We need a tiny brushed whoop: an indoor four-rotor drone with a duct round each propeller and a camera that the pilot flies by. It's for beginners who fly round the living room and will hit walls and furniture all evening. It has to be a cheap product, and we expect to sell 50,000 a year.

It belongs in the 65 mm class, motor to motor across the diagonal. Keep it under 95 mm long and wide, under 60 mm tall and under 30 g ready to fly. It should lift at least 1.8 times its own weight. Customers already own the batteries: 3.7 V, 220 mAh sticks, 11.2 x 6.2 x 49 mm, with a two-pole 2.0 mm plug. They swap them by hand between flights and should get 3.6 minutes of mixed flying from each. A duct's rim has to take a 12.5 N knock, about fifty times the craft's weight, and the front of the lens 1.6 N. The picture goes to ordinary 5.8 GHz analogue goggles at 25 mW and must hold while the craft banks. Control is by a 2.4 GHz hobby radio. People swap control boards between craft, so ours needs the usual 25.5 mm square of mounting holes. They set it up over micro USB and shouldn't have to take anything off first.

We're plastic moulders with a small circuit-board line. Our toolroom makes plain two-half moulds with no slides. Final assembly is a few people with hand tools and soldering irons, and no gluing.

The designer's answer:

## What a living room asks of 26 g

I aim for 26 g flying, which leaves 4 g under the limit. Four bought motors at 2.0 g and a 5.6 g battery take over half of it, so the rest must be thin plastic and small boards.

- **Wall hit:** 12.5 N on a duct's rim.
- **Camera hit:** 1.6 N on the lens.
- **Battery in a 50 g stop:** 0.0056 kg x 50 x 9.81 = 2.7 N.
- **Average current for 3.6 minutes:** 0.22 Ah / 0.06 h = 3.7 A.

## Four ducts round a board that must not cover them

A 65 mm diagonal puts the motors at ±23 mm in x and y. Ducts 37 mm over the lip then give an outline of 83 x 83 mm.

| Choice | Taken | Alternative | Why it loses |
|---|---|---|---|
| Control board | Turned 45°, mounts in the gaps between ducts | Square to the craft | Its mounts would lie 14.5 mm from the motor axes, inside the propellers' 15.5 mm radius |
| Battery | Lengthwise under the control board | On top of the board | It would lift the camera about 8 mm and use up the 60 mm height |
| Motor grip | Three straight ribs in a drafted socket | Plain drafted bore | 0.6° of draft over 14.5 mm opens the bore by 0.3 mm, so only its lower end would grip |
| Camera support | Two posts of the frame | The control board | Lens knocks would go through the soft grommets and shake the gyro |
| Video antenna | Four-lobe cloverleaf | Straight wire | Its signal fades as the craft banks |

Turned 45°, the 27.5 mm board clears the duct lips by 0.28 mm in plan.

## Lift from a 31 mm propeller

The motor is a bought 6 x 15 mm coreless type: 67,000 rpm unloaded at 3.7 V, with about 1.5 mN m at stall. It drives the propeller directly.

I estimate 55 g of lift in all at 37,000 rpm, with 0.54 mN m on each shaft. On a straight torque line the motor gives 1.5 x (1 − 37/67) = 0.67 mN m there. That is at 3.7 V; 0.54 mN m needs about 3.4 V. The cell loses (4.2 − 2.9) / 9 = 0.14 V per ampere, or 0.7 V at 4.6 A, so only a nearly full one gives the 55 g. Hover needs about 37,000 x √(26/55) = 25,000 rpm. All four axes are alike except for the hand, and opposite hands on the two diagonals cancel the torque.

The motor's own bronze bushes carry the rotor. At stall the ribs of its socket must resist 1.5 mN m / 3 mm = 0.5 N. I estimate their pull-out force at 20 N.

The blades run about 0.6 mm inside the duct's throat and stay below its lip.

## One frame that grips motors and battery

The frame is a single PP moulding, because PP bends in a crash and comes back. Its duct walls are 0.75 mm thick, and three spokes hold each motor socket. The sockets reach the floor and serve as feet, which leaves 5.6 mm under the battery strap.

The ribs lie on a 5.88 mm circle and grip the 6 mm can over 13.5 mm. A slot in each socket lets the motor's plug and leads out.

The battery slides in from behind, between two skids above and a strap below that is bowed up 0.7 mm. I estimate that the strap presses with 10 N when new. With friction of 0.3 on both faces that holds 2 x 0.3 x 10 = 6 N against the 2.7 N knock. A wall at the front stops the battery.

The board stands on three grommets. The rear corner has no post, so the battery leads pass there. Seats 2.6 mm high put the USB socket's axis 5.4 mm above the duct lips. The propeller hub stands 0.6 mm above them, so the thickest plug that the standard allows, 8.5 mm, passes over it by 5.4 − 4.25 − 0.6 = 0.55 mm. Seats of 1.6 mm would pass plugs up to 7.5 mm only, with 0.05 mm to spare.

## Holding the camera and its picture

The camera looks up by 25°, so it looks level when the craft leans forward by that much. At that lean, hover takes 26 / cos 25° = 29 g of lift.

Its mount is screwed to two posts 6 mm apart. The 1.6 N knock acts 16 mm above the plate's underside, so it pulls one post and pushes the other with 1.6 x 16 / 6 = 4.3 N. Two claws snap over the lens holder, so the camera needs no glue and comes out by hand.

One wavelength at 5.8 GHz is 300 / 5.8 = 51.7 mm, and each antenna lobe is a loop of about that length. The antenna stands out to the right, over the front right duct.

## Power and wires

Four stalled motors could pull the cell down to about 2.9 V, too low for the 3.3 V electronics. A step-up converter therefore holds 4.0 V for the camera and the logic.

Each motor has two 0.6 mm leads, which run through a clip on a spoke to a plug under the board. The camera's two leads are twisted and plugged. The receiver's aerial is a quarter wave at 2.4 GHz, 31 mm, led forward above the battery. USB carries data and bench power only, and the battery is charged off the craft.

## Pieces and how they are made

At 50,000 a year every plastic piece of ours repays a mould.

| Piece | Material | Process | What it asks of the shape |
|---|---|---|---|
| Frame | PP | Injection moulding | Draft along z; 3° on edges where the mould halves pass each other |
| Propellers, 2 + 2 | PA6 | Injection moulding | Blades that don't overlap in plan; cored hub |
| Camera mount | PA6 | Injection moulding | Windows under arms and claws, in place of slides |
| Control and transmitter boards | FR4 | Etched, placed, reflowed | 0.8 mm thick |
| Antenna lobes, 4 | Copper | Wire bending, enamelled | Bare feet for solder |

Motors, camera module, coaxial stem, grommets, screws, connectors, channel button and battery are bought.

## Assembly and service

1. Thread each motor's plug down its socket and out of the slot, then press in the motor.
2. Solder the battery leads, camera leads and aerial to the board, push in its grommets, lower it onto the posts and plug in the motors.
3. Set the camera mount on its posts and drive all four screws from above.
4. Test direction and signal-loss stopping, then press on the propellers.
5. Solder the antenna in a jig, build the camera, snap it in and plug it in.
6. Slide in the battery.

Unclipping the camera frees the mount's screws and the front right motor.

## Check against the brief

| Target | Verdict |
|---|---|
| 65 mm class | Met: 46 x √2 = 65 mm |
| Under 95 mm long and wide | Met: 83 mm over the ducts, about 85 mm long with the loose battery leads |
| Under 60 mm tall | Met: about 53 mm, at the antenna |
| Under 30 g | 26 g estimated; to be weighed |
| Lift 1.8 times weight | 55 / 26 = 2.1 estimated on a nearly full cell, and 1.96 at the front pair; to be tested. Lift on a part-empty cell isn't shown and must be worked out; under 1.8, the motor or propeller must change |
| 3.6 minutes | To be tested: hover takes about 2 A and full throttle 4.6 A, against the 3.7 A average |
| Customers' batteries, swapped by hand | Fit met: 11.2 mm in an 11.4 mm slot, with the mating two-pole 2.0 mm plug. Hold missed on 6.0 mm packs: an estimated 2.4 N against the 2.7 N knock, until the frame has a catch. The strap's force and wear are to be tested, and so are the catch's hold and its release by thumb |
| 12.5 N on a rim, 1.6 N on the lens | To be tested, also with an evening's repeated knocks |
| 5.8 GHz picture while banking, 2.4 GHz control | To be tested, as is the 25 mW output; the radio circuits are calculated only |
| 25.5 mm board pattern | Met: posts 25.5 / √2 = 18.0 mm from the middle; three of the four mounts are used |
| USB with nothing removed | Met: the standard's thickest plug, 8.5 mm, passes over the propeller hub with 0.55 mm to spare on paper |
| Two-half moulds, no gluing | Met by the pieces as drawn; the battery catch must still be shown to leave the frame's mould without a slide |
| Cheap, 50,000 a year | Not costed; moulds, bought parts and assembly time have still to be priced |

Weak spots that are still open:

- The battery plug is rated at 2 A and the motor plugs at 1 A. They see 4.6 A and 1.1 A at full throttle, so they bear it only in bursts. The firmware must stop a jammed craft. Hover alone takes the battery plug's whole 2 A, so the firmware, which is no part of this design, must also limit how long and how often high throttle is given. A heat test of both plugs sets this limit, which may shorten climbs, and release waits for it. If the limit rules out 3.6 minutes of mixed flying, the plugs need a higher rating, and the buyer must be asked, because customers' batteries carry one half.
- Only friction holds the battery against sliding out backwards. On a 6.0 mm pack the settled strap may press with only 4 N. That holds 2.4 N, less than the 2.7 N knock. The frame needs a sprung catch behind the battery, moulded without a slide, which a thumb moves aside at each swap. A tongue that ran back over the battery would pass under the rear bridge and ask for a slide, so the catch's place has still to be worked out, with its stiffness and its room beside the leads. The model that follows lacks this catch, and release waits for it.
- The centre of mass lies an estimated 1.8 mm ahead of the middle. The front pair then carries 26 x 24.8 / 46 = 14.0 g of its 27.5 g. The finished craft must be balanced on an edge to check this.
- The transmitter chip's pin numbers must be checked against its data sheet before boards are ordered.

design.py (build123d, millimetres) builds the pieces and their assembly, and ends with product, the parts list, where each made piece names the folder of its shop programs. Its other words: bodies: what moves as one, the first standing still; joins: how the copies of a body hold; joints: a tree, each at 0 in the pose drawn; flexible: thin and springy; cables: drawn only; order: each copy with the way it comes from, and how far; show: about six seconds of the product at work; yearly: how many are made in a year; spec: the ratings, loads, sizes and flows of such a product; drives: what moves each axis; balances: it walks, flies, swims or balances. Part 1 of 2:

FILE: design.py
"""A 65 mm ducted quadcopter with brushed coreless motors, one lithium cell and a video camera. It looks along +y."""
import functools
import math

from build123d import *


UP = (Align.CENTER, Align.CENTER, Align.MIN)
DOWN = (Align.CENTER, Align.CENTER, Align.MAX)
DRAFT = 0.6  # degrees, on all tall moulded walls
SLOPE = math.tan(math.radians(DRAFT))
SHUT_OFF = 3  # degrees, on the edges of windows through which one half of a mould shuts on the other
LEAN = math.tan(math.radians(SHUT_OFF))

# Frame: ducts
ARM = 23  # from the middle to each motor, along x and along y
DECK = 21  # the ducts' lips and the tops of the bridges
DUCT_Z = 13  # the lower edge of ducts and spokes
DUCT_BORE, DUCT_LIP, DUCT_WALL = 32, 37, 0.75
BELL_Z, LIP_H = 17.5, 0.5  # the mouth flares from BELL_Z up
THROAT_DRAFT = 1.5  # degrees
THROAT_TAPER = math.tan(math.radians(THROAT_DRAFT)) * (BELL_Z - DUCT_Z)
SPOKES, SPOKE_W, SPOKE_RIDGE, SPOKE_SIDE = 3, 2.2, 0.9, 0.6
SPOKE_H = (2.0, 1.2)  # at the socket, at the duct
SPOKE_FLARE, SPOKE_FLARE_L = 0.4, 0.8  # each end widens, so that it is no notch in a crash
LEAD_SPOKE = 240  # the bearing of the spoke that carries the leads, in the front right duct

# Frame: motor sockets, which are also its feet
SOCKET_OD, SOCKET_TOP, SOCKET_FOOT_R = 8, 15.5, 1.0
SOCKET_BORE, SOCKET_LEAD_IN = 6.05, 0.2  # at the ledge; the drafted bore clears the can
SOCKET_GRIP, RIB_LEAD_IN = 5.88, 1  # three ribs with straight crests grip the 6 mm can from end to end; between the spokes the wall gives
RIB_LAND, RIB_H, RIB_FLANK = (0.45, 0.1), 0.5, 30  # the crest narrows from the ledge to the lead-in, which gives the flanks their draft
RIB_AT = 180 / SPOKES
LEDGE_Z, LEDGE_HOLE = 1.0, 4.4  # the can stops on this ledge, with its shaft's tip level with the ducts' lips
SLOT_W, SLOT_TOP = 4.1, 10  # SLOT_W at the foot: it lets the plug and leads out of the socket
EYE_FROM, EYE_TO, EYE_OUT, EYE_T = 5.2, 9.2, 2.3, 0.9  # the lead clip's frame, along and across its spoke
WINDOW_L, WINDOW_FROM, WINDOW_TO = 2.2, 0.1, 1.55
HOOK_L, HOOK_GAP, HOOK_T = 2.0, 1.4, 0.75  # the hook under the window

# Frame: bridges and posts
MOUNT_PITCH = 25.5  # the whoop standard's square of mounts, turned 45 degrees
POST_R = MOUNT_PITCH / math.sqrt(2)
BRIDGE_T, BRIDGE_H, BRIDGE_L = 0.9, 3, 16
TAIL_Y = -24.5  # the rear bridge
NOSE_Y, NOSE_WALL, NOSE_WALL_Z = 24, (13.2, 1.0), 9  # the wall between the front ducts stops the cell, and carries the camera's second post
POST_D, PILOT_D, PILOT_L, WEB_T = 2.8, 1.15, 5.5, 0.8
SEAT_D, SEAT_H = 4.4, 2.6  # the grommets' seats lift the controller, so that a USB plug passes over the duct
WEB_W, WEB_HOLE, WEB_HOLE_AT = 2.8, 1.1, (17.0, 3.7)  # the flat web of each side bridge
PEG_W, PEG_H, PEG_TIP = 1.2, 1.2, 22.5  # a canopy hooks over these pegs

# Frame: battery cradle
BAY_W, BAY_H, BAY_TOP = 11.4, 6.2, 12.6  # takes a 1S stick cell
BEAM_Y, BEAM_T, BEAM_TOP, BEAM_L = 10.5, 1.0, 14.4, 27
BEAM_DIP = (13.4, 16.8)  # the dip in each beam's top, at BEAM_TOP and at DECK
RAIL_T, RAIL_H = 0.8, 2  # the rails give too, and spare the strap
STRAP_L, STRAP_T, STRAP_BOW = 9, 0.8, 0.7  # STRAP_L at its crest: the strap is bowed up, and springs the cell against the beams with 10 N
STRAP_LEAD_IN = (1.5, 0.4)  # along and down, at its rear edge
SKID_W, SKID_LAND, SKID_T, SKID_ANGLE = 9, 1.8, 0.8, 30  # each beam bears on the cell with a flat skid, whose turned-up heel leads the cell in
SKID_RISE = (2.3, 1.2)  # front, rear
BAY_FLOOR = BAY_TOP - BAY_H
RAIL_IN = BAY_W / 2 + SLOPE * (BEAM_TOP - BAY_FLOOR)

# Motor, 6 x 15 coreless
CAN_D, CAN_L, CAN_WALL, CAN_FRONT = 6, 15, 0.3, 0.35
NOSE_D, NOSE_H, COLLAR_D, COLLAR_L = 2.4, 0.5, 2.5, 1.5
SHAFT_D, SHAFT_OUT, SHAFT_IN = 0.8, 5, 14.2
TUBE_OD, TUBE_ID, TUBE_END = 1.9, 1.5, 10.7
BUSH_L, BUSH_BORE = 1.3, 0.83
MAGNET_D, MAGNET_L = 4.2, 8.8
COIL_OD, COIL_ID, COIL_FROM, COIL_TO = 5.1, 4.5, 0.9, 11.9
WASHER_D, WASHER_T, END_PLAY = 1.6, 0.2, 0.05
ROTOR_FACE = TUBE_END + END_PLAY + WASHER_T
SLEEVE_D, COMMUTATOR_D, COMMUTATOR_L, SEGMENTS, SEGMENT_GAP = 1.2, 1.5, 1.8, 3, 16
BRUSH_T, BRUSH_W, BRUSH_Z, BRUSH_ROOT, BRUSH_TIP, BRUSH_POST = 0.1, 0.6, 13, 1.7, 0.5, 0.5
CAP_T, CAP_BOSS_D, CAP_BOSS_H, CAP_WELL_D = 1.1, 4, 0.8, 1.8
MOTOR_Z = LEDGE_Z + CAN_L

# Propeller, 31 mm, four blades, 20 mm pitch
PROP_D, BLADES = 31, 4
HUB_D, HUB_SKIRT, HUB_H, HUB_CROWN, HUB_WALL = 6.5, 3, 4.8, 1.6, 0.9
HUB_BOSS_D, HUB_CORE_H, HUB_BORE, HUB_BORE_L, HUB_LEAD_IN = 2.5, 2.9, 1.0, 4.2, 0.4
HUB_VENT = 0.55  # the small hole in the crown; the shaft stops on the shoulder under it
HUB_GRIP = 0.77  # the circle inside the bore's three flats: a thumb presses them onto the 0.8 shaft
BLADE_EDGE, BLADE_CAMBER = 0.35, 0.05  # the blades are thick enough for the mould to fill
BLADE_ROWS = [  # radius; trailing edge y, z; leading edge y, z; thickness
    (1.8, -1.6, 0.6, 1.6, 2.3, 0.9),
    (4.0, -2.6, 0.4, 2.1, 2.5, 0.85),
    (7.0, -3.7, 0.3, 2.3, 2.7, 0.8),
    (10.0, -3.2, 0.5, 2.2, 2.2, 0.75),
    (13.0, -2.5, 0.7, 2.0, 1.8, 0.7),
    (16.0, -1.8, 0.8, 1.8, 1.5, 0.65),
]
PROP_Z = MOTOR_Z + SHAFT_OUT - HUB_BORE_L

# Flight controller: its own x points to the front right, its y to the front left
PCB_T, FC_SIDE, FC_TURN = 0.8, 27.5, 45
EAR_D, EAR_HOLE, EAR_MOUTH, EAR_BLEND, EAR_TIP = 5.7, 3.7, 2.8, 1.0, 0.4
GROMMET_D, GROMMET_FLANGE, GROMMET_SQUEEZE = 5.3, 0.8, 0.2  # a flange is 1.0 thick when free, and the screw squeezes it by a fifth
GROMMET_H = 2 * GROMMET_FLANGE + PCB_T
SEAT_Z = DECK + SEAT_H
FC_Z = SEAT_Z + GROMMET_FLANGE
SCREW_D, SCREW_L, SCREW_PITCH, SCREW_FLANGE, SCREW_HEAD = 1.4, 4, 0.45, (4, 0.35), (2.5, 1.1)  # the flange is wider than the ear's hole
USB_AT, USB_W, USB_H, USB_L, USB_SHEET = (-14.4, -0.5), 7.4, 2.4, 5.3, 0.25  # micro USB type B; USB_AT is its mouth. The standard's thickest plug, 8.5, passes over the propeller
PLUG_IN, PLUG_ALONG = 11, 6.1  # the motor sockets under the board
MOTOR_SOCKETS = [(PLUG_IN, -PLUG_ALONG, 90), (-PLUG_ALONG, PLUG_IN, 0), (-PLUG_IN, PLUG_ALONG, 270), (PLUG_ALONG, -PLUG_IN, 180)]  # x, y, turn
PLUG_PITCH, PLUG_PIN, PLUG_PIN_HOLE, PLUG_PIN_OFF = 1.25, 0.32, 0.5, 0.45  # PicoBlade
HEADER_SIZE, PLUG_NOSE, PLUG_GRIP, PLUG_KEY = (4.25, 3.2, 4.2), (3.25, 2.2, 3.2), 1.1, 0.8
BATTERY_PADS, BATTERY_HOLE = [(-10.4, -8.4), (-12.1, -6.5)], 0.9  # plus, minus
VIDEO_PADS, WIRE_HOLE = [(-7.7, -9.2), (-7.7, -7.0)], 0.6
AERIAL_PAD = (-1.9, 8.1)

# Camera: z is its line of sight, y its up, and the sensor board's front face is z = 0
CAMERA_AT, CAMERA_TILT = (0, 16, 36.8), 25
CAMERA_X, CAMERA_H, CAMERA_CORNER = (-10.5, 5.5), 14, 0.8
STACK_GAP = 2.5
STACK_T = 2 * PCB_T + STACK_GAP
STACK_HEADERS = [(0, -5.6, 0), (-9.1, 0, 90)]  # x, y, turn
PIN_PITCH, PINS, PIN_W, PIN_HOLE, PIN_BAR, PIN_PROUD = 1.27, 3, 0.4, 0.65, 2.1, 0.3
VTX_SOCKET_AT = (1.7, 4.5)  # the camera's lead plugs in here
IMAGER = (4.4, 4.4, 0.8)  # the image sensor under its cover glass
SENSOR_PARTS = [(-6.8, 0.2, 1.6, 2, 0.6), (-7, 2.6, 1, 0.5, 0.5), (-7, -2.2, 1, 0.5, 0.5), (-7.6, 5, 1.6, 0.8, 0.9), (-7.6, -4.8, 1.6, 0.8, 0.9)]  # crystal and capacitors: x, y and size
BUTTON_AT, BUTTON_SIZE, BUTTON_KEY = (-5.7, 4.2), (6, 3.5, 1.8), (2.6, 1.2, 0.7)
HOLDER_W, HOLDER_BASE, HOLDER_WALL, HOLDER_OD, HOLDER_H, HOLDER_CORNER = 8.6, 2.6, 1.1, 7.8, 4.8, 0.3
HOLDER_PEG, HOLDER_PEG_AT, HOLDER_PEG_PLAY = 1.2, 3.4, 0.2
LENS_THREAD, LENS_PITCH, LENS_Z = 6, 0.35, 2.2  # M6 x 0.35 board lens
LENS_NECK, LENS_CONE, LENS_D, LENS_L = 4.4, 0.9, 10.4, 10.2
LENS_BORE, GLASS_D, GLASS_T, GLASS_SAG, GLASS_SEAT, GLASS_LIP = 3.2, 7, 1.0, 0.8, 1.9, 0.3
INNER_GLASS_D, INNER_GLASS_Z = 4, (0.4, 4.4)

# Cloverleaf antenna for 5.8 GHz: z runs along the stem from the end of its shield
STEM_Y, STEM_FROM, STEM_TO = 5.3, 5, 20  # on the transmitter: how high, and how far to the right
STEM_OD, STEM_ID, CORE_D, CORE_OUT, CORE_TAIL = 1.19, 0.94, 0.29, 2.4, 1.1  # 0.047 inch semi-rigid cable
LOBES, LOBE_WIRE, LOBE_LEG, LOBE_RISE = 4, 0.6, 13, 40  # each leg is a quarter wave, and the bow between them a half wave
LOBE_BEND, LOBE_CORNER, LOBE_ARC, LOBE_FOOT, SOLDER_GAP = 0.9, 1.2, 10, 2.6, 0.02
LOBE_LOW, LOBE_HIGH = -0.6, 2.6  # where the legs leave the shield and the core

# Camera mount: the underside of its plate is z = 0, over the front post
MOUNT_T, MOUNT_X, MOUNT_Y, MOUNT_CORNER, MOUNT_RIM = 1.4, -10.5, (-7.6, 8.6), 0.8, 0.2
MOUNT_Z = SEAT_Z + GROMMET_H
MOUNT_HOLE, MOUNT_PILOT, MOUNT_PILOT_L = 1.6, 2.9, 0.5  # each post's top enters the plate, and its screw clamps the plate onto it
CHEEK_X, CHEEK_REAR, CHEEK_LIP, CHEEK_GRIP = (1.9, 3.3), -6.1, 1.4, 4  # two cheeks carry the boards' lower edges and back them
CHEEK_PLAY, CHEEK_LEAD_IN, CHEEK_WELL = 0.05, 0.5, 4.4  # the well clears the flange of the screw between them
ARM_WINDOW_X, CLAW_WINDOW_X, CLAW_WINDOW_FRONT = 6.5, 2.75, -0.5  # the window under each arm reaches so far out, and under its claw so far in and forward
CLIP_X, CLIP_FRONT, CLIP_W, CLIP_TOP = (4.25, 5.8), 6.8, 2.4, 6.2  # two arms flank the lens holder and snap over it
CLAW_TIP, CLAW_LAND, CLAW_SLOPE, CLAW_LEAD_IN = (3.6, 4.48), 0.4, 25, 30  # the sloped claws draw the camera down, and let it go at a firm pull
CLIP_RELIEF, CLIP_RELIEF_FROM = 0.8, -1  # from there up the arms stand off the sensor board, and swing out over its crystal
CLAW_ROOT = 4.8  # the claws' backs bear on the board so far out, and pass beside the crystal
TIE_Y = (2.3, 3.6)  # the wall that ties arms and cheeks together, between the two screws
TOWER_W, TOWER_L, TOWER_WALL, TOWER_TOP = 3.3, 10.2, 1.0, -2  # TOWER_TOP and CLIP_TOP are along the camera's up

# Cell, 1S 220 mAh stick
CELL_W, CELL_T, CELL_L, CELL_CAP, CELL_R, CELL_REAR = 11.2, 6.2, 45, 4, 1.2, -25.4  # the cap holds its protection board; the nose lies at the frame's wall
CAP_GROOVE, CAP_GROOVE_PITCH, CAP_SEAM = (0.6, 0.3), 7.6, 0.25  # two grooves along each broad face of the cap, and its seam to the pouch

# Battery plug, two poles at 2.0 mm (51005 and 51006): its mouth is x = 0
POWER_AT, POWER_TURN, POWER_PITCH = (-4.4, -37.7), 224, 2
SHROUD, SHROUD_TAIL, SHROUD_EAR = (5.5, 7.6, 4), (3.8, 4.6, 3.2), (1.2, 1.2)
POWER_NOSE, POWER_GRIP = (4.6, 5.0, 2.8), 2.6
LANCE_WINDOW = (1.4, 0.9, 0.4)  # in the underside of each half, where the contacts latch

# Wires
MOTOR_WIRE, POWER_WIRE, CELL_WIRE, VIDEO_WIRE, AERIAL_WIRE = 0.6, 1.5, 1.2, 1.0, 0.5
VIDEO_TWIST = [(1.4, -7.4, 30.6), (-1.1, 1.4, 35.2)]  # where the camera's leads meet, and where they part
AERIAL_Z, AERIAL_RUN = 17, [(-3.5, 11), (-3.5, 21.5), (3.5, 21.5)]

# Places
CORNERS = [(1, 1), (-1, 1), (-1, -1), (1, -1)]  # front right, front left, rear left, rear right
POSTS = [(0, POST_R), (-POST_R, 0), (POST_R, 0)]  # the board's rear ear stays empty, and the battery leads pass under it
FC = Pos(0, 0, FC_Z) * Rot(0, 0, FC_TURN)
MOUNT = Pos(0, POST_R, MOUNT_Z)
MOUNT_SCREWS = [(0, 0), (0, NOSE_Y - POST_R)]
SCREWS = [*[MOUNT * Pos(x, y, MOUNT_T) for x, y in MOUNT_SCREWS], *[Pos(x, y, MOUNT_Z) for x, y in POSTS[1:]]]  # two clamp the camera mount, two seat on the side posts
CAMERA = Pos(*CAMERA_AT) * Rot(90 + CAMERA_TILT, 0, 0) * Rot(0, 180, 0)
CAMERA_ON_MOUNT = MOUNT.inverse() * CAMERA
VTX = CAMERA * Pos(0, 0, -STACK_T)
VTX_SOCKET = VTX * Pos(*VTX_SOCKET_AT) * Rot(0, 180, 0)
ANTENNA = VTX * Plane((-STEM_TO, STEM_Y, PCB_T + STEM_OD / 2), x_dir=(0, 0, 1), z_dir=(-1, 0, 0)).location
POWER = Pos(*POWER_AT, SHROUD[2] / 2) * Rot(0, 0, POWER_TURN)


def lead_bearing(sx, sy):
    """The way in which the leads leave the motor in that corner."""
    return math.degrees(math.atan2(sy * math.sin(math.radians(LEAD_SPOKE)), sx * math.cos(math.radians(LEAD_SPOKE))))


MOTORS = [Pos(sx * ARM, sy * ARM, MOTOR_Z) * Rot(0, 0, lead_bearing(sx, sy)) for sx, sy in CORNERS]
HEADERS = [FC * Pos(x, y, 0) * Rot(0, 0, turn) * Rot(0, 180, 0) for x, y, turn in MOTOR_SOCKETS]


def at(place, x=0, y=0, z=0):
    """A point of a piece, as it lies in the product."""
    return (place * Pos(x, y, z)).position


def way(place, x, y, z):
    return at(place, x, y, z) - at(place)


def socket_pins(place, board):
    """Where the pins of a socket meet a board, in the board's coordinates. On every socket pin 1 is plus, and it comes first."""
    return [tuple(at(board.inverse() * place, side * PLUG_PITCH / 2, PLUG_PIN_OFF))[:2] for side in (1, -1)]


# ---------------------------------------------------------------- frame
def duct_inside(out=0.0):
    """The air side of a duct, as a face to turn about z; out moves it into the wall."""
    r = DUCT_BORE / 2 + out
    with BuildSketch(Plane.XZ) as section:
        with BuildLine():
            throat = Line((r, DUCT_Z), (r + THROAT_TAPER, BELL_Z))
            bell = TangentArc(throat @ 1, (DUCT_LIP / 2 - DUCT_WALL + out, DECK), tangent=throat % 1)
            Polyline(bell @ 1, (0, DECK), (0, DUCT_Z), throat @ 0)
        make_face()
    return section.sketch


@functools.cache
def duct_room():
    """All that a duct encloses, to the middle of its wall."""
    with BuildPart() as room:
        revolve(duct_inside(DUCT_WALL / 2), Axis.Z)
    return room.part


def socket_room():
    """The room for a motor: a drafted bore from the ledge to the lead-in, less the three ribs."""
    mouth = SOCKET_BORE / 2 + SLOPE * (SOCKET_TOP - LEDGE_Z)
    spread = RIB_H * math.tan(math.radians(RIB_FLANK))
    with BuildPart() as rib:
        for z, crest, land in ((LEDGE_Z, SOCKET_GRIP / 2, RIB_LAND[0]), (SOCKET_TOP - RIB_LEAD_IN, SOCKET_GRIP / 2, RIB_LAND[1]), (SOCKET_TOP, mouth + SOCKET_LEAD_IN / 2, RIB_LAND[1])):
            with BuildSketch(Plane.XY.offset(z)):
                Polygon((crest, land / 2), (crest, -land / 2), (crest + RIB_H, -land / 2 - spread), (crest + RIB_H, land / 2 + spread), align=None)
        loft(ruled=True)
    with BuildPart() as room:
        with BuildSketch(Plane.XZ.rotated((0, 0, RIB_AT))):
            Polygon((0, LEDGE_Z), (SOCKET_BORE / 2, LEDGE_Z), (mouth, SOCKET_TOP - 2 * SOCKET_LEAD_IN), (mouth + SOCKET_LEAD_IN, SOCKET_TOP), (0, SOCKET_TOP), align=None)
        revolve(axis=Axis.Z)
        with PolarLocations(0, SPOKES, RIB_AT):
            add(rib.part, mode=Mode.SUBTRACT)
    return room.part


def lead_slot():
    """The slot in a socket's side, from the motor's axis outward."""
    lead_side, top = Plane.XY.rotated((0, 0, LEAD_SPOKE)), SLOT_W / 2 - LEAN * SLOT_TOP
    with BuildPart() as slot:
        with BuildSketch(Plane(origin=(0, 0, 0), x_dir=lead_side.y_dir, z_dir=lead_side.x_dir)) as outline:
            Polygon((-SLOT_W / 2, 0), (SLOT_W / 2, 0), (top, SLOT_TOP), (-top, SLOT_TOP), align=None)
            fillet(outline.vertices().group_by(Axis.Y)[-1], SOCKET_FOOT_R)
        extrude(amount=SOCKET_OD)
    return slot.part


def frame_pod():
    """One duct with its spokes, motor socket and lead clip, about the motor's axis."""
    outer = DUCT_BORE / 2 + DUCT_WALL
    eye_mid = (EYE_FROM + EYE_TO) / 2
    with BuildPart() as spoke:
        for r, high, flare in ((SOCKET_BORE / 2, SPOKE_H[0], 2 * SPOKE_FLARE), (SOCKET_OD / 2 + SPOKE_FLARE_L, SPOKE_H[0], 0),
                               (DUCT_BORE / 2 - SPOKE_FLARE_L, SPOKE_H[1], 0), (DUCT_BORE / 2 + DUCT_WALL / 2, SPOKE_H[1] + SPOKE_FLARE, SPOKE_FLARE)):
            with BuildSketch(Plane.YZ.offset(r)):
                half = [(SPOKE_W / 2 + flare, DUCT_Z), (SPOKE_W / 2 + flare, DUCT_Z + SPOKE_SIDE), (SPOKE_RIDGE / 2 + flare, DUCT_Z + high)]
                Polygon(*half, *[(-y, z) for y, z in reversed(half)], align=None)
        loft(ruled=True)
    with BuildPart() as pod:
        # duct
        with BuildSketch(Plane.XZ):
            with BuildLine():
                wall = Line((outer, DUCT_Z), (outer + THROAT_TAPER, BELL_Z))
                flare = TangentArc(wall @ 1, (DUCT_LIP / 2, DECK - LIP_H), tangent=wall % 1)
                Polyline(flare @ 1, (DUCT_LIP / 2, DECK), (0, DECK), (0, DUCT_Z), wall @ 0)
            make_face()
        revolve(axis=Axis.Z)
        revolve(duct_inside(), Axis.Z, mode=Mode.SUBTRACT)
        # spokes
        with PolarLocations(0, SPOKES):
            add(spoke.part)
        # socket
        with BuildSketch(Plane.XZ) as socket:
            Polygon((LEDGE_HOLE / 2, 0), (SOCKET_OD / 2 - SLOPE * DUCT_Z, 0), (SOCKET_OD / 2, DUCT_Z),
                    (SOCKET_OD / 2 - SLOPE * (SOCKET_TOP - DUCT_Z), SOCKET_TOP), (LEDGE_HOLE / 2, SOCKET_TOP), align=None)
            fillet(socket.vertices().group_by(Axis.Y)[0].sort_by(Axis.X)[-1], SOCKET_FOOT_R)
        revolve(axis=Axis.Z)
        add(socket_room(), mode=Mode.SUBTRACT)
        add(lead_slot(), mode=Mode.SUBTRACT)
        # lead clip: a frame beside the spoke, and a hook under its window
        lead_side = Plane.XY.rotated((0, 0, LEAD_SPOKE))
        with BuildSketch(lead_side.offset(DUCT_Z)):
            with Locations((eye_mid, EYE_OUT / 2)):
                RectangleRounded(EYE_TO - EYE_FROM, EYE_OUT, 0.4)
        extrude(amount=EYE_T)
        with BuildSketch(Plane(origin=lead_side.x_dir * eye_mid, x_dir=lead_side.y_dir, z_dir=lead_side.x_dir)):
            toe, heel, tip = DUCT_Z - HOOK_GAP, WINDOW_TO - LEAN * HOOK_GAP, WINDOW_FROM + LEAN * HOOK_GAP
            Polygon((WINDOW_TO, DUCT_Z), (heel, toe), (tip, toe), (tip, toe - HOOK_T), (EYE_OUT, toe - HOOK_T), (EYE_OUT, DUCT_Z), align=None)
        extrude(amount=HOOK_L / 2, both=True)
        add(clip_window(), mode=Mode.SUBTRACT)
    return pod.part


def clip_window():
    """The window through the spoke, and the room under it, which narrows down to the lead clip's hook."""
    with BuildPart() as window:
        with BuildSketch(Plane.XY.rotated((0, 0, LEAD_SPOKE)).offset(DUCT_Z)) as outline:
            with Locations(((EYE_FROM + EYE_TO) / 2, (WINDOW_FROM + WINDOW_TO) / 2)):
                Rectangle(WINDOW_L, WINDOW_TO - WINDOW_FROM)
        extrude(amount=-HOOK_GAP, taper=SHUT_OFF)
        extrude(outline.sketch, SPOKE_H[0])
    return window.part


def beam_dip():
    """The room over the cradle's beams, where the board's underside parts hang."""
    with BuildPart() as dip:
        for z, wide, more in zip((BEAM_TOP, DECK), BEAM_DIP, (0.1, 0.45)):
            with BuildSketch(Plane.XY.offset(z)):
                Rectangle(wide, 2 * (BEAM_Y + more) + BEAM_T)
        loft(ruled=True)
    return dip.part


def strap_bow(z):
    """What lies between the height z and the strap's bow over it."""
    half = BAY_W / 2 - STRAP_T
    with BuildPart() as bow:
        with BuildSketch(Plane.XZ):
            with BuildLine():
                ThreePointArc((-half, z), (0, z + STRAP_BOW), (half, z))
                Line((half, z), (-half, z))
            make_face()
        extrude(amount=STRAP_L, both=True)
    return bow.part


def strap_block():
    """The cradle's strap, before the cell's bay is cut through it. Its sides have draft, and its front and rear edges lean."""
    with BuildPart() as block:
        for z in (BAY_FLOOR - STRAP_T, BEAM_TOP):
            with BuildSketch(Plane.XY.offset(z)):
                Rectangle(2 * (RAIL_IN + RAIL_T - SLOPE * (BEAM_TOP - z)), STRAP_L + 2 * LEAN * (z - BAY_FLOOR - STRAP_BOW))
        loft(ruled=True)
        fillet(block.edges().filter_by(Axis.Y).group_by(Axis.Z)[0], STRAP_T / 2)
        add(strap_bow(BAY_FLOOR - STRAP_T), mode=Mode.SUBTRACT)
    return block.part


def skid_sole(y, rise):
    """The sole of the skid under the beam at y, seen from the side: a flat land, and a heel that is turned up toward the rear."""
    toe = y + BEAM_T / 4
    return [(toe, BAY_TOP), (toe - SKID_LAND, BAY_TOP), (toe - SKID_LAND - rise / math.tan(math.radians(SKID_ANGLE)), BAY_TOP + rise)]


def skid(y, rise):
    sole = skid_sole(y, rise)
    with BuildPart() as piece:
        with BuildSketch(Plane.YZ):
            Polygon(*reversed(sole), *[(u, z + SKID_T) for u, z in sole], align=None)
        extrude(amount=SKID_W / 2, both=True)
    return piece.part


SKIDS = list(zip((BEAM_Y, -BEAM_Y), SKID_RISE))


@functools.cache
def make_frame():
    with BuildPart() as bay:
        with BuildSketch(Plane.XY.offset(BAY_FLOOR)):
            Rectangle(BAY_W, 2 * STRAP_L)
        extrude(amount=BEAM_TOP - BAY_FLOOR, taper=-DRAFT)
        add(strap_bow(BAY_FLOOR), mode=Mode.SUBTRACT)
    with BuildPart() as strap:
        add(strap_block())
        add(bay.part, mode=Mode.SUBTRACT)
        with BuildSketch(Plane.YZ):
            crest = BAY_FLOOR + STRAP_BOW
            Polygon((-STRAP_L / 2, crest - STRAP_LEAD_IN[1]), (2 * STRAP_LEAD_IN[0] - STRAP_L / 2, crest + STRAP_LEAD_IN[1]), (-STRAP_L / 2, crest + STRAP_LEAD_IN[1]), align=None)
        extrude(amount=BAY_W / 2 - STRAP_T, both=True, mode=Mode.SUBTRACT)
    with BuildPart() as beams:
        with BuildSketch(Plane.XY.offset(DECK)):
            with GridLocations(0, 2 * BEAM_Y, 1, 2):
                Rectangle(BEAM_L, BEAM_T)
        extrude(amount=BAY_TOP - DECK, taper=DRAFT)
        with BuildSketch(Plane.XZ):  # their ends rise into the ducts' walls
            Polygon((BEAM_DIP[0] / 2, BAY_TOP), (BEAM_L / 2, BAY_TOP), (BEAM_L / 2, DUCT_Z + BEAM_T), align=None)
            mirror(about=Plane.YZ)
        extrude(amount=ARM, both=True, mode=Mode.SUBTRACT)
        add(beam_dip(), mode=Mode.SUBTRACT)
        add([skid(y, rise) for y, rise in SKIDS])
    with BuildPart() as pods:
        with Locations((ARM, ARM)):
            add(frame_pod())
        mirror(about=Plane.YZ)
        mirror(about=Plane.XZ)
    with BuildPart() as frame:
        # bridges from duct to duct: one under each post, and the rear one
        with BuildSketch(Plane.XY.offset(DECK)):
            with Locations((0, POST_R), (0, TAIL_Y)):
                Rectangle(BRIDGE_L, BRIDGE_T)
            with Locations((POST_R, 0), (-POST_R, 0)):
                Rectangle(BRIDGE_T, BRIDGE_L)
        extrude(amount=-BRIDGE_H, taper=DRAFT)
        # the wall at the cell's nose, and a rib that ties its post to the front one
        with BuildSketch(Plane.XY.offset(DECK)):
            with Locations((0, NOSE_Y)):
                Rectangle(*NOSE_WALL)
        extrude(amount=NOSE_WALL_Z - DECK, taper=DRAFT)
        with BuildSketch(Plane.XY.offset(DECK)):
            with Locations((0, (POST_R + NOSE_Y) / 2)):
                Rectangle(BRIDGE_T, NOSE_Y - POST_R)
        extrude(amount=-BRIDGE_H, taper=DRAFT)
        with BuildSketch(Plane.XY.offset(DECK)):
            with GridLocations(2 * POST_R + BRIDGE_T - WEB_W, 0, 2, 1):
                Rectangle(WEB_W, BRIDGE_L)
            with Locations(*POSTS):
                Circle(SEAT_D / 2)
            with GridLocations(2 * WEB_HOLE_AT[0], 2 * WEB_HOLE_AT[1], 2, 2):
                Circle(WEB_HOLE / 2, mode=Mode.SUBTRACT)
        extrude(amount=-WEB_T)
        with BuildSketch(Plane.XY.offset(DECK)):
            with GridLocations(POST_R + PEG_TIP, 0, 2, 1):
                SlotOverall(PEG_TIP - POST_R, PEG_W)
        extrude(amount=-PEG_H)
        # posts: three with a grommet's seat, and the nose post. The two under the camera mount end in its pilots
        with Locations(*[(x, y, DECK) for x, y in POSTS]):
            Cone(POST_D / 2 - SLOPE * BRIDGE_H, POST_D / 2, BRIDGE_H, align=DOWN)
            Cone(SEAT_D / 2, SEAT_D / 2 - SLOPE * SEAT_H, SEAT_H, align=UP)
            Cone(POST_D / 2 + SLOPE * (MOUNT_Z - DECK), POST_D / 2, MOUNT_Z - DECK, align=UP)
        with Locations((0, NOSE_Y, DECK)):
            Cylinder(POST_D / 2 + SLOPE * (MOUNT_Z - DECK), WEB_T, align=DOWN)
            Cone(POST_D / 2 + SLOPE * (MOUNT_Z - DECK), POST_D / 2, MOUNT_Z - DECK, align=UP)
        with Locations(*[MOUNT * Pos(x, y) for x, y in MOUNT_SCREWS]):
            Cone(POST_D / 2, POST_D / 2 - 0.05, MOUNT_PILOT_L, align=UP)
        with Locations(*[(x, y, DECK) for x, y in POSTS]):
            Cylinder(PILOT_D / 2 - SLOPE * PILOT_L, BRIDGE_H, align=DOWN, mode=Mode.SUBTRACT)
        with Locations(*[(x, y, MOUNT_Z + MOUNT_PILOT_L) for x, y in [*POSTS, (0, NOSE_Y)]]):
            Cone(PILOT_D / 2 - SLOPE * PILOT_L, PILOT_D / 2, PILOT_L, align=DOWN, mode=Mode.SUBTRACT)
        with Locations(*[MOUNT * Pos(x, y, MOUNT_PILOT_L) for x, y in MOUNT_SCREWS], *SCREWS[len(MOUNT_SCREWS):]):
            Cone(PILOT_D / 2, SCREW_D / 2, SCREW_PITCH, align=DOWN, mode=Mode.SUBTRACT)
        # cradle: two beams over the cell, two rails beside it, a strap under it
        add(beams.part)
        with BuildSketch(Plane.XY.offset(BEAM_TOP)):
            with GridLocations(2 * RAIL_IN + RAIL_T, 0, 2, 1):
                Rectangle(RAIL_T, 2 * BEAM_Y)
        extrude(amount=-RAIL_H)
        add(strap.part)
        # ducts
        with GridLocations(2 * ARM, 2 * ARM, 2, 2):
            add(duct_room(), mode=Mode.SUBTRACT)
        add(pods.part)
    return frame.part


# ---------------------------------------------------------------- propellers
def blade_line(row, share, past=0.0):
    """Three points across a blade: share 0 is its camber line, 0.5 its back and -0.5 its face; past runs on beyond the edges."""
    _, y0, z0, y1, z1, thick = row
    bow = BLADE_CAMBER * (y1 - y0)

    def point(t):
        hump = 4 * t * (1 - t)
        return y0 + t * (y1 - y0), z0 + t * (z1 - z0) + bow * hump + share * (BLADE_EDGE + (thick - BLADE_EDGE) * hump)

    return [point(t) for t in (-past, 0.5, 1 + past)]


@functools.cache
def make_propeller_ccw():
    with BuildPart() as blade:
        for row in BLADE_ROWS:
            with BuildSketch(Plane.YZ.offset(row[0])):
                with BuildLine():
                    back = Spline(*blade_line(row, 0.5))
                    face = Spline(*blade_line(row, -0.5))
                    Line(back @ 0, face @ 0)
                    Line(back @ 1, face @ 1)
                make_face()
        loft()
        Cylinder(PROP_D / 2, 2 * HUB_H, mode=Mode.INTERSECT)
    with BuildPart() as propeller:
        with BuildSketch(Plane.XZ):
            with BuildLine():
                skirt = Polyline((HUB_CROWN / 2, HUB_H), (0, HUB_H), (0, 0), (HUB_D / 2, 0), (HUB_D / 2, HUB_SKIRT))
                RadiusArc(skirt @ 1, skirt @ 0, -HUB_D / 2)
            make_face()
        revolve(axis=Axis.Z)
        with PolarLocations(0, BLADES):
            add(blade.part)
        # the hub is cored from below, round the boss that grips the shaft
        with BuildSketch(Plane.XZ):
            Polygon((HUB_BOSS_D / 2, 0), (HUB_D / 2 - HUB_WALL, 0), (HUB_D / 2 - HUB_WALL - 0.05, HUB_CORE_H - 0.4), (HUB_BOSS_D / 2 + 0.05, HUB_CORE_H), align=None)
        revolve(axis=Axis.Z, mode=Mode.SUBTRACT)
        with BuildSketch():
            Circle(HUB_BORE / 2)
            RegularPolygon(HUB_GRIP / 2, 3, major_radius=False, mode=Mode.INTERSECT)
        extrude(amount=HUB_BORE_L, mode=Mode.SUBTRACT)
        Cone(HUB_BORE / 2 + 0.05, HUB_GRIP / 2 - 0.05, HUB_LEAD_IN, align=UP, mode=Mode.SUBTRACT)
        Hole(HUB_VENT / 2)
    return propeller.part


def make_propeller_cw():
    with BuildPart() as propeller:
        add(make_propeller_ccw())
        mirror(about=Plane.XZ, mode=Mode.REPLACE)
    return propeller.part


# ---------------------------------------------------------------- motor
def ring(outer, inner, top, length):
    """A plain sleeve on the z axis, from top downward."""
    with BuildPart() as sleeve:
        with BuildSketch(Plane.XY.offset(top)):
            Circle(outer / 2)
            Circle(inner / 2, mode=Mode.SUBTRACT)
        extrude(amount=-length)
    return sleeve.part


def make_motor_can():
    with BuildPart() as can:
        Cylinder(CAN_D / 2, CAN_L, align=DOWN)
        fillet(can.edges().group_by(Axis.Z)[-1], 0.4)
        Cylinder(NOSE_D / 2, NOSE_H, align=UP)
        add(ring(CAN_D - 2 * CAN_WALL, COLLAR_D, -CAN_FRONT, CAN_L), mode=Mode.SUBTRACT)
        with Locations((0, 0, -COLLAR_L)):
            Cylinder(COLLAR_D / 2, CAN_L, align=DOWN, mode=Mode.SUBTRACT)
        Hole(TUBE_OD / 2)
    return can.part


def make_motor_tube():
    return ring(TUBE_OD, TUBE_ID, NOSE_H, NOSE_H + TUBE_END)


def make_motor_bush():
    return ring(TUBE_ID, BUSH_BORE, 0, BUSH_L)


def make_motor_magnet():
    return ring(MAGNET_D, TUBE_OD, MAGNET_L - TUBE_END, MAGNET_L)


def make_motor_winding():
    return ring(COIL_OD, COIL_ID, -COIL_FROM, COIL_TO - COIL_FROM)


def make_motor_washer():
    return ring(WASHER_D, SHAFT_D, WASHER_T - ROTOR_FACE, WASHER_T)


def make_motor_shaft():
    with BuildPart() as shaft:
        with Locations((0, 0, SHAFT_OUT)):
            Cylinder(SHAFT_D / 2, SHAFT_OUT + SHAFT_IN, align=DOWN)
        chamfer(shaft.edges().filter_by(GeomType.CIRCLE), 0.1)
    return shaft.part


def make_motor_hub():
    with BuildPart() as hub:
        add(ring(COIL_ID, SHAFT_D, -ROTOR_FACE, COIL_TO - ROTOR_FACE))
        add(ring(SLEEVE_D, SHAFT_D, -COIL_TO, COMMUTATOR_L))
    return hub.part


def make_motor_segment():
    """One bar of the commutator, with the tang that reaches the winding."""
    with BuildPart() as segment:
        with BuildSketch(Plane.XZ):
            tang = -COIL_TO - BRUSH_T
            Polygon((SLEEVE_D / 2, -COIL_TO), (SLEEVE_D / 2, -COIL_TO - COMMUTATOR_L), (COMMUTATOR_D / 2, -COIL_TO - COMMUTATOR_L),
                    (COMMUTATOR_D / 2, tang), (COIL_OD / 2 - 0.1, tang), (COIL_OD / 2 - 0.1, -COIL_TO), align=None)
        revolve(axis=Axis.Z, revolution_arc=360 / SEGMENTS - SEGMENT_GAP)
    return segment.part


BRUSH_X = (COMMUTATOR_D + BRUSH_T) / 2 - 0.02  # sprung onto the commutator


def make_motor_brush():
    with BuildPart() as brush:
        with Locations((BRUSH_X, (BRUSH_ROOT - BRUSH_TIP) / 2, -BRUSH_Z)):
            Box(BRUSH_T, BRUSH_ROOT + BRUSH_TIP, BRUSH_W)
        with Locations((BRUSH_X, BRUSH_ROOT, -CAN_L)):
            Cylinder(BRUSH_POST / 2, CAN_L - BRUSH_Z + BRUSH_W / 2, align=UP)
    return brush.part


def make_motor_cap():
    with BuildPart() as cap:
        with Locations((0, 0, -CAN_L)):
            Cylinder(CAN_D / 2 - CAN_WALL, CAP_T, align=UP)
            Cylinder(CAP_BOSS_D / 2, CAP_BOSS_H, align=DOWN)  # the leads are glued into this boss
        fillet(cap.edges().group_by(Axis.Z)[0], 0.3)
        with Locations((0, 0, -SHAFT_IN - END_PLAY)):
            Cylinder(CAP_WELL_D / 2, CAP_T, align=UP, mode=Mode.SUBTRACT)
        with Locations((BRUSH_X, BRUSH_ROOT, -CAN_L), (-BRUSH_X, -BRUSH_ROOT, -CAN_L)):
            Cylinder(BRUSH_POST / 2, CAP_T, align=UP, mode=Mode.SUBTRACT)
    return cap.part


# ---------------------------------------------------------------- flight controller
def flight_controller_outline():
    """A square with an open ear at each corner, into which a grommet is pushed."""
    with BuildSketch() as outline:
        Rectangle(FC_SIDE, FC_SIDE)
        with GridLocations(MOUNT_PITCH, MOUNT_PITCH, 2, 2):
            Circle(EAR_D / 2)
        fillet([v for v in outline.vertices() if abs(max(abs(v.X), abs(v.Y)) - FC_SIDE / 2) < 1e-6], EAR_BLEND)
        with PolarLocations(POST_R, 4, 45):
            Circle(EAR_HOLE / 2, mode=Mode.SUBTRACT)
            Rectangle(EAR_D, EAR_MOUTH, align=(Align.MIN, Align.CENTER), mode=Mode.SUBTRACT)
        fillet([v for v in outline.vertices() if math.hypot(v.X, v.Y) > POST_R + EAR_HOLE / 2], EAR_TIP)
    return outline.sketch


def make_flight_controller():
    with BuildPart() as board:
        extrude(flight_controller_outline(), PCB_T)
        for points, d in ((BATTERY_PADS, BATTERY_HOLE), (VIDEO_PADS + [AERIAL_PAD], WIRE_HOLE),
                          ([pin for place in HEADERS for pin in socket_pins(place, FC)], PLUG_PIN_HOLE)):
            with Locations(*points):
                Hole(d / 2)
    return board.part


def make_grommet():
    """Free, as it is sold; its seat is z = 0."""
    with BuildPart() as grommet:
        with Locations((0, 0, GROMMET_H / 2)):
            Cylinder(GROMMET_D / 2, GROMMET_H + 2 * GROMMET_SQUEEZE)
        fillet(grommet.edges().filter_by(GeomType.CIRCLE), 0.35)
        add(ring(2 * GROMMET_D, EAR_HOLE, GROMMET_FLANGE + PCB_T, PCB_T), mode=Mode.SUBTRACT)
        Hole(POST_D / 2)
    return grommet.part


def make_screw():
    with BuildPart() as screw:
        Cylinder(SCREW_HEAD[0] / 2, SCREW_HEAD[1], align=UP)
        fillet(screw.edges().group_by(Axis.Z)[-1], 0.5)
        Cylinder(SCREW_FLANGE[0] / 2, SCREW_FLANGE[1], align=UP)
        Cylinder(SCREW_D / 2, SCREW_L, align=DOWN)
        chamfer(screw.edges().group_by(Axis.Z)[0], 0.35)
        with BuildSketch(Plane.XY.offset(SCREW_HEAD[1])):  # cross recess PH00
            Rectangle(1.5, 0.4)
            Rectangle(0.4, 1.5)
        extrude(amount=-0.7, mode=Mode.SUBTRACT)
    return screw.part


def make_usb_socket():
    """The mouth is x = 0, and the board's face z = 0."""
    with BuildPart() as socket:
        for inset, deep, mode in ((0, USB_L, Mode.ADD), (USB_SHEET, 3.8, Mode.SUBTRACT)):
            w, low, high = USB_W / 2 - inset, inset, USB_H - inset
            half = [(w - 0.8, low), (w, low + 0.8), (w, high)]
            with BuildSketch(Plane.YZ) as section:
                Polygon(*half, *[(-y, z) for y, z in reversed(half)], align=None)
                fillet(section.vertices(), 0.55 - inset)
            extrude(amount=deep, mode=mode)
        with Locations((2.4, 0, 1.55)):
            Box(3, 5, 0.6)  # tongue
        with Locations((2, -2.2, USB_H), (2, 2.2, USB_H)):
            Box(1.3, 0.7, 2 * USB_SHEET, mode=Mode.SUBTRACT)  # the plug's latches catch here
    return socket.part


def make_motor_socket():
    with BuildPart() as socket:
        Box(*HEADER_SIZE, align=UP)
        with Locations((0, 0, HEADER_SIZE[2])):
            Box(*PLUG_NOSE, align=DOWN, mode=Mode.SUBTRACT)
            with Locations((0, -HEADER_SIZE[1] / 2)):
                Box(PLUG_KEY, HEADER_SIZE[1], PLUG_NOSE[2], align=DOWN, mode=Mode.SUBTRACT)
        with Locations(*[(side * PLUG_PITCH / 2, PLUG_PIN_OFF, -PCB_T - PIN_PROUD) for side in (-1, 1)]):
            Cylinder(PLUG_PIN / 2, PCB_T + PIN_PROUD + 3.2, align=UP)
    return socket.part


def make_motor_plug():
    """Its shoulder is z = 0, and the leads leave upward."""
    with BuildPart() as plug:
        Box(PLUG_NOSE[0] + 0.04, PLUG_NOSE[1] + 0.04, PLUG_NOSE[2] - 0.1, align=DOWN)
        chamfer(plug.edges().group_by(Axis.Z)[0], 0.25)
        with Locations((0, -PLUG_NOSE[1] / 2)):
            Box(PLUG_KEY - 0.1, 0.9, PLUG_NOSE[2] - 0.5, align=DOWN)
        Box(*HEADER_SIZE[:2], PLUG_GRIP, align=UP)
        with Locations(*[(side * PLUG_PITCH / 2, PLUG_PIN_OFF, -0.5) for side in (-1, 1)]):
            Cylinder(PLUG_PIN / 2, PLUG_NOSE[2], align=DOWN, mode=Mode.SUBTRACT)
    return plug.part


# ---------------------------------------------------------------- camera
def camera_outline():
    with BuildSketch() as outline:
        with Locations((sum(CAMERA_X) / 2, 0)):
            RectangleRounded(CAMERA_X[1] - CAMERA_X[0], CAMERA_H, CAMERA_CORNER)
    return outline.sketch


def stack_pins(x, y, turn):
    return [tuple(at(Pos(x, y) * Rot(0, 0, turn), (k - (PINS - 1) / 2) * PIN_PITCH))[:2] for k in range(PINS)]


HOLDER_PEGS = [(HOLDER_PEG_AT, HOLDER_PEG_AT), (-HOLDER_PEG_AT, -HOLDER_PEG_AT)]
STACK_PINS = [pin for header in STACK_HEADERS for pin in stack_pins(*header)]


def make_sensor_board():
    """The camera module's board, with the parts on its front."""
    with BuildPart() as board:
        extrude(camera_outline(), PCB_T)
        for x, y, *size in [(0, 0, *IMAGER), *SENSOR_PARTS]:
            with Locations((x, y, PCB_T)):
                Box(*size, align=UP)
        with Locations(*STACK_PINS):
            Hole(PIN_HOLE / 2)
        with Locations(*HOLDER_PEGS):
            Hole(HOLDER_PEG / 2)
    return board.part


def make_transmitter_board():
    with BuildPart() as board:
        extrude(camera_outline(), PCB_T)
        with Locations(*STACK_PINS):
            Hole(PIN_HOLE / 2)
        with Locations(*socket_pins(VTX_SOCKET, VTX)):
            Hole(PLUG_PIN_HOLE / 2)
    return board.part


def make_stack_header():
    with BuildPart() as header:
        Box(PINS * PIN_PITCH, PIN_BAR, STACK_GAP)
        with GridLocations(PIN_PITCH, 0, PINS, 1):
            Box(PIN_W, PIN_W, STACK_T + 2 * PIN_PROUD)
    return header.part


def make_channel_button():
    with BuildPart() as button:
        Box(*BUTTON_SIZE, align=UP)
        fillet(button.edges().filter_by(Axis.Z), 0.3)
        with Locations((0, 0, BUTTON_SIZE[2])):
            Box(*BUTTON_KEY, align=UP)
        Box(BUTTON_SIZE[0] + 1.6, 0.8, 0.15, align=UP)  # solder tabs
    return button.part


def make_lens_holder():
    def square(side, corner, high):
        with BuildPart() as block:
            for z in (0, high):
                with BuildSketch(Plane.XY.offset(z)):
                    RectangleRounded(side - 2 * SLOPE * z, side - 2 * SLOPE * z, corner - SLOPE * z)
            loft(ruled=True)
        return block.part

    with BuildPart() as holder:
        add(square(HOLDER_W, HOLDER_CORNER, HOLDER_BASE))
        Cone(HOLDER_OD / 2 + SLOPE * HOLDER_H, HOLDER_OD / 2, HOLDER_H, align=UP)
        add(square(HOLDER_W - 2 * HOLDER_WALL, 2 * HOLDER_WALL, HOLDER_BASE - HOLDER_WALL), mode=Mode.SUBTRACT)  # dark chamber over the sensor
        Hole(LENS_THREAD / 2)
        with Locations(*HOLDER_PEGS):
            Cylinder((HOLDER_PEG - HOLDER_PEG_PLAY) / 2, PCB_T, align=DOWN)
        chamfer(holder.edges().group_by(Axis.Z)[0], 0.15)
    return holder.part


def make_lens_barrel():
    """Its rear end is z = 0."""
    with BuildPart() as barrel:
        with BuildSketch(Plane.XZ) as section:
            Polygon((LENS_BORE / 2, 0), (LENS_THREAD / 2, 0), (LENS_THREAD / 2, LENS_NECK), (LENS_D / 2, LENS_NECK + LENS_CONE), (LENS_D / 2, LENS_L),
                    (GLASS_D / 2 + 0.7, LENS_L), (GLASS_D / 2 - GLASS_LIP, LENS_L - 0.5), (GLASS_D / 2 - GLASS_LIP, LENS_L - GLASS_SEAT),
                    (LENS_BORE / 2, LENS_L - GLASS_SEAT), align=None)
            fillet(section.vertices().group_by(Axis.X)[-1], 0.4)
        revolve(axis=Axis.Z)
        with Locations((0, 0, LENS_L - GLASS_SEAT)):
            add(glass(GLASS_D), mode=Mode.SUBTRACT)
        with Locations(*[(0, 0, z) for z in INNER_GLASS_Z]):
            add(glass(INNER_GLASS_D), mode=Mode.SUBTRACT)
    return barrel.part


def glass(d):
    """A plano-convex element on z = 0."""
    with BuildPart() as element:
        with BuildSketch(Plane.XZ):
            with BuildLine():
                rim = Polyline((0, GLASS_T + GLASS_SAG), (0, 0), (d / 2, 0), (d / 2, GLASS_T))
                TangentArc(rim @ 0, rim @ 1, tangent=(1, 0))
            make_face()
        revolve(axis=Axis.Z)
    return element.part


def make_lens_front_glass():
    return glass(GLASS_D)


def make_lens_inner_glass():
    return glass(INNER_GLASS_D)


def beside(y, z):
    """A point of the camera, seen from the side of its mount."""
    return tuple(at(CAMERA_ON_MOUNT, 0, y, z))[1:]


def mount_wedges(inner, front):
    """A wedge on each side, from the plate's underside to the arms' tips, which starts at inner and ends at front. The right one is open to the rear."""
    with BuildPart() as wedges:
        with BuildSketch():
            for side, rear in ((1, MOUNT_Y[0] - 1), (-1, CHEEK_REAR - MOUNT_RIM)):
                with Locations((side * (inner + ARM_WINDOW_X) / 2, rear)):
                    Rectangle(ARM_WINDOW_X - inner, front - rear, align=(Align.CENTER, Align.MIN))
        extrude(amount=beside(CLIP_TOP, CLIP_RELIEF)[1], taper=SHUT_OFF)
    return wedges.part


def mount_windows():
    """The rooms under the two arms and their claws, which lean back over them."""
    with BuildPart() as windows:
        add(mount_wedges(CHEEK_X[1], CLIP_FRONT))
        add(mount_wedges(CLAW_WINDOW_X, CLAW_WINDOW_FRONT))
        split(bisect_by=Plane(CAMERA_ON_MOUNT), keep=Keep.BOTTOM)
    return windows.part


def mount_claw():
    """The right arm's claw: a sloped catch, a land and a lead-in."""
    (tip, low), root = CLAW_TIP, CLAW_ROOT
    with BuildPart() as claw:
        with BuildSketch(Plane(CAMERA_ON_MOUNT)):
            crest = tip + (CLIP_TOP - low - CLAW_LAND) * math.tan(math.radians(CLAW_LEAD_IN))
            catch = low - (root - tip) * math.tan(math.radians(CLAW_SLOPE))
            Polygon((-root, catch), (-tip, low), (-tip, low + CLAW_LAND), (-crest, CLIP_TOP), (-root, CLIP_TOP), align=None)
        extrude(amount=CLIP_W)
    return claw.part


def mount_tower(wall=0.0):
    """The hollow block that guards the camera on its left; with wall, the room inside it."""
    top = Plane(at(CAMERA_ON_MOUNT, 0, TOWER_TOP - wall), z_dir=way(CAMERA_ON_MOUNT, 0, 1, 0))
    with BuildPart() as tower:
        with BuildSketch():
            with Locations((MOUNT_X + MOUNT_RIM + TOWER_W / 2, MOUNT_Y[0] + 2 * MOUNT_RIM + TOWER_L / 2)):
                Rectangle(TOWER_W - 2 * wall, TOWER_L - 2 * wall)
        extrude(amount=CAMERA_H, taper=DRAFT)
        split(bisect_by=top, keep=Keep.BOTTOM)
        if not wall:
            fillet([e for e in tower.edges() if e.center().Z > 0.1 and e.center().X < MOUNT_X + 1], MOUNT_CORNER)
    return tower.part

@functools.cache
def make_camera_mount():
    floor, back = -CAMERA_H / 2, -STACK_T - CHEEK_PLAY
    lip, sill = floor + CHEEK_GRIP, beside(floor, 0)[1]
    root = floor - (sill - MOUNT_T) / math.cos(math.radians(CAMERA_TILT))
    run_out = CLIP_RELIEF_FROM - CLIP_RELIEF / math.tan(math.radians(CAMERA_TILT - SHUT_OFF))

    def blade(profile, inner, outer):  # a side profile between two drafted faces
        with BuildPart() as piece:
            with BuildSketch(Plane.YZ):
                Polygon(*profile, align=None)
            extrude(amount=2 * outer, both=True)
            with BuildSketch():
                with Locations(((inner + outer) / 2, 0)):
                    Rectangle(outer - inner, 2 * CAMERA_H)
            extrude(amount=2 * CAMERA_H, taper=DRAFT, mode=Mode.INTERSECT)
        return piece.part

    with BuildPart() as sides:
        add(blade([(CHEEK_REAR, MOUNT_T), (sum(TIE_Y) / 2, MOUNT_T), (sum(TIE_Y) / 2, sill), beside(floor, 0), beside(floor, back), beside(lip - 2 * CHEEK_LEAD_IN, back),
                   beside(lip, back - CHEEK_LEAD_IN), beside(lip, back - CHEEK_LIP)], CHEEK_X[0], sum(CLIP_X) / 2))
        add(blade([beside(root, 0), (CLIP_FRONT, MOUNT_T), beside(HOLDER_W / 3, CLIP_W), beside(CLIP_TOP, CLIP_W),
                   beside(CLIP_TOP, CLIP_RELIEF), beside(CLIP_RELIEF_FROM, CLIP_RELIEF), beside(run_out, 0)], *CLIP_X))
        add(mount_claw())
        mirror(about=Plane.YZ)
    with BuildPart() as mount:
        with BuildSketch() as plate:
            side = CLIP_X[1] + MOUNT_RIM
            nose = [(side, CLIP_FRONT + MOUNT_RIM), (SCREW_FLANGE[0] / 2, MOUNT_Y[1])]
            Polygon((MOUNT_X, MOUNT_Y[0]), (side, MOUNT_Y[0]), *nose, *[(-x, y) for x, y in reversed(nose)], (-side, CLIP_FRONT - MOUNT_T), (MOUNT_X, TIE_Y[1]), align=None)
            fillet([v for v in plate.vertices() if v.Y > CLIP_FRONT or v.X < MOUNT_X + 1], MOUNT_CORNER)
        extrude(amount=MOUNT_T)
        add(sides.part)
        with BuildSketch(Plane.XY.offset(MOUNT_T)):
            with Locations((0, sum(TIE_Y) / 2)):
                Rectangle(sum(CLIP_X), TIE_Y[1] - TIE_Y[0])
        extrude(amount=sill - MOUNT_T, taper=DRAFT)
        add(mount_windows(), mode=Mode.SUBTRACT)
        with Locations((0, 0, MOUNT_T)):
            Cone(CHEEK_WELL / 2, CHEEK_WELL / 2 + SLOPE * sill, sill, align=UP, mode=Mode.SUBTRACT)
        add(mount_tower())
        add(mount_tower(TOWER_WALL), mode=Mode.SUBTRACT)
        with Locations(*MOUNT_SCREWS):
            Hole(MOUNT_HOLE / 2, MOUNT_T + MOUNT_RIM)
            Cylinder(MOUNT_PILOT / 2, MOUNT_PILOT_L, align=UP, mode=Mode.SUBTRACT)
            Cone(MOUNT_PILOT / 2 + 0.3, MOUNT_PILOT / 2, 0.3, align=UP, mode=Mode.SUBTRACT)
    return mount.part


# ---------------------------------------------------------------- antenna
def make_stem_shield():
    return ring(STEM_OD, STEM_ID, 0, STEM_TO - STEM_FROM)


def make_stem_dielectric():
    return ring(STEM_ID, CORE_D, 0.3, STEM_TO - STEM_FROM + 0.5)


def make_stem_core():
    tail = STEM_FROM - STEM_TO - CORE_TAIL
    with BuildPart() as core:
        with BuildLine() as path:  # its inner end is bent down onto the transmitter's pad
            FilletPolyline((0, 0, CORE_OUT), (0, 0, tail), (-STEM_OD / 2, 0, tail), radius=0.4)
        with BuildSketch(Plane.XY.offset(CORE_OUT)):
            Circle(CORE_D / 2)
        sweep(path=path.line)
    return core.part


def lobe_path():
    """The corners of a lobe's wire, from its foot on the shield to its foot on the core, and the radius at each."""
    on_shield, on_core = (STEM_OD + LOBE_WIRE) / 2 + SOLDER_GAP, (CORE_D + LOBE_WIRE) / 2 + SOLDER_GAP
    reach = on_shield + LOBE_LEG
    y = on_core + LOBE_LEG * math.cos(math.radians(LOBE_RISE))
    z = LOBE_HIGH + LOBE_LEG * math.sin(math.radians(LOBE_RISE))
    corners = [(on_shield, 0, LOBE_LOW - LOBE_FOOT), (on_shield, 0, LOBE_LOW), (reach, 0, LOBE_LOW), (reach, y, z), (0, y, z), (0, on_core, LOBE_HIGH), (0, on_core, 0.5)]
    return corners, [LOBE_BEND, LOBE_CORNER, LOBE_ARC, LOBE_CORNER, LOBE_BEND]


def rounded(corners, radii):
    """For each inner corner of a path: the start, middle and end of its arc, and the headings before and after."""
    points, arcs = [Vector(c) for c in corners], []
    for before, corner, after, radius in zip(points, points[1:], points[2:], radii):
        into, out = (corner - before).normalized(), (after - corner).normalized()
        half = math.radians(into.get_angle(out)) / 2
        cut = radius * math.tan(half)
        arcs.append((corner - into * cut, corner + (out - into).normalized() * radius * (1 / math.cos(half) - 1), corner + out * cut, into, out))
    return arcs


def make_antenna_lobe():
    corners, radii = lobe_path()
    with BuildPart() as lobe:
        with BuildLine() as path:
            last = corners[0]
            for start, middle, end, _, _ in rounded(corners, radii):
                Line(last, start)
                ThreePointArc(start, middle, end)
                last = end
            Line(last, corners[-1])
        with BuildSketch(Plane(corners[0])):
            Circle(LOBE_WIRE / 2)
        sweep(path=path.wire())
    return lobe.part


# ---------------------------------------------------------------- cell and plugs
def stick(start, length):
    """A length of the cell's section, along y."""
    with BuildPart() as piece:
        with BuildSketch(Plane.XZ.offset(-start)):
            RectangleRounded(CELL_W, CELL_T, CELL_R)
        extrude(amount=-length)
    return piece.part


def make_cell():
    with BuildPart() as cell:
        add(stick(CELL_CAP, CELL_L))
        fillet(cell.edges().group_by(Axis.Y)[-1], 1)
    return cell.part


def make_cell_cap():
    with BuildPart() as cap:
        add(stick(0, CELL_CAP))
        chamfer(cap.edges().group_by(Axis.Y)[0], 0.5)
        chamfer(cap.edges().group_by(Axis.Y)[-1], CAP_SEAM)
        with BuildSketch(Plane.XZ):
            with GridLocations(CAP_GROOVE_PITCH, CELL_T - CAP_GROOVE[1], 2, 2):
                Rectangle(*CAP_GROOVE)
        extrude(amount=-CELL_CAP, mode=Mode.SUBTRACT)
    return cap.part


def make_battery_plug():
    """The craft's half: a shroud with two ears round the pins."""
    behind = (Align.MAX, Align.CENTER, Align.CENTER)
    with BuildPart() as plug:
        Box(*SHROUD, align=behind)
        with Locations((-SHROUD[0], 0)):
            Box(*SHROUD_TAIL, align=behind)
        with Locations(*[(SHROUD_EAR[0], side * (SHROUD[1] - SHROUD_EAR[1]) / 2) for side in (1, -1)]):
            Box(*SHROUD_EAR, SHROUD[2], align=behind)
        fillet(plug.edges().filter_by(Axis.Z), 0.25)
        Box(*POWER_NOSE, align=behind, mode=Mode.SUBTRACT)
        with Locations((0, 0, POWER_NOSE[2] / 2)):
            Box(POWER_NOSE[0], PLUG_KEY, 0.6, align=behind, mode=Mode.SUBTRACT)
        with Locations(*[(-1, side * POWER_PITCH / 2) for side in (1, -1)]):
            Box(POWER_NOSE[0], 0.5, 0.5, align=behind)
        with Locations(*[(-SHROUD[0] - SHROUD_TAIL[0] / 2, side * POWER_PITCH / 2, -SHROUD_TAIL[2] / 2) for side in (1, -1)]):
            Box(*LANCE_WINDOW, align=UP, mode=Mode.SUBTRACT)
    return plug.part


def make_cell_plug():
    behind = (Align.MAX, Align.CENTER, Align.CENTER)
    with BuildPart() as plug:
        with Locations((POWER_GRIP, 0)):
            Box(POWER_NOSE[0] + POWER_GRIP, POWER_NOSE[1] + 0.04, POWER_NOSE[2] + 0.04, align=behind)
        chamfer(plug.edges().group_by(Axis.X)[0], 0.3)
        with Locations((0, 0, POWER_NOSE[2] / 2)):
            Box(POWER_NOSE[0] - 0.5, PLUG_KEY - 0.1, 0.5, align=behind)
        with Locations(*[(-0.5, side * POWER_PITCH / 2) for side in (1, -1)]):
            Box(POWER_NOSE[0], 0.5, 0.5, align=behind, mode=Mode.SUBTRACT)
        with Locations(*[(POWER_GRIP / 2, side * POWER_PITCH / 2, -POWER_NOSE[2] / 2 - 0.02) for side in (1, -1)]):
            Box(*LANCE_WINDOW, align=UP, mode=Mode.SUBTRACT)
    return plug.part


CELL = Pos(0, CELL_REAR, BAY_TOP - CELL_T / 2)  # it lies against the skids; the strap is drawn free, as it is moulded
SENSOR = CAMERA * Pos(0, 0, -PCB_T)
LENS = CAMERA * Pos(0, 0, LENS_Z)
PROPS = [Pos(sx * ARM, sy * ARM, PROP_Z) * Rot(0, 0, 45) for sx, sy in CORNERS]

if __name__ == "__main__":
    can, tube, bush, magnet, brush, cap = make_motor_can(), make_motor_tube(), make_motor_bush(), make_motor_magnet(), make_motor_brush(), make_motor_cap()
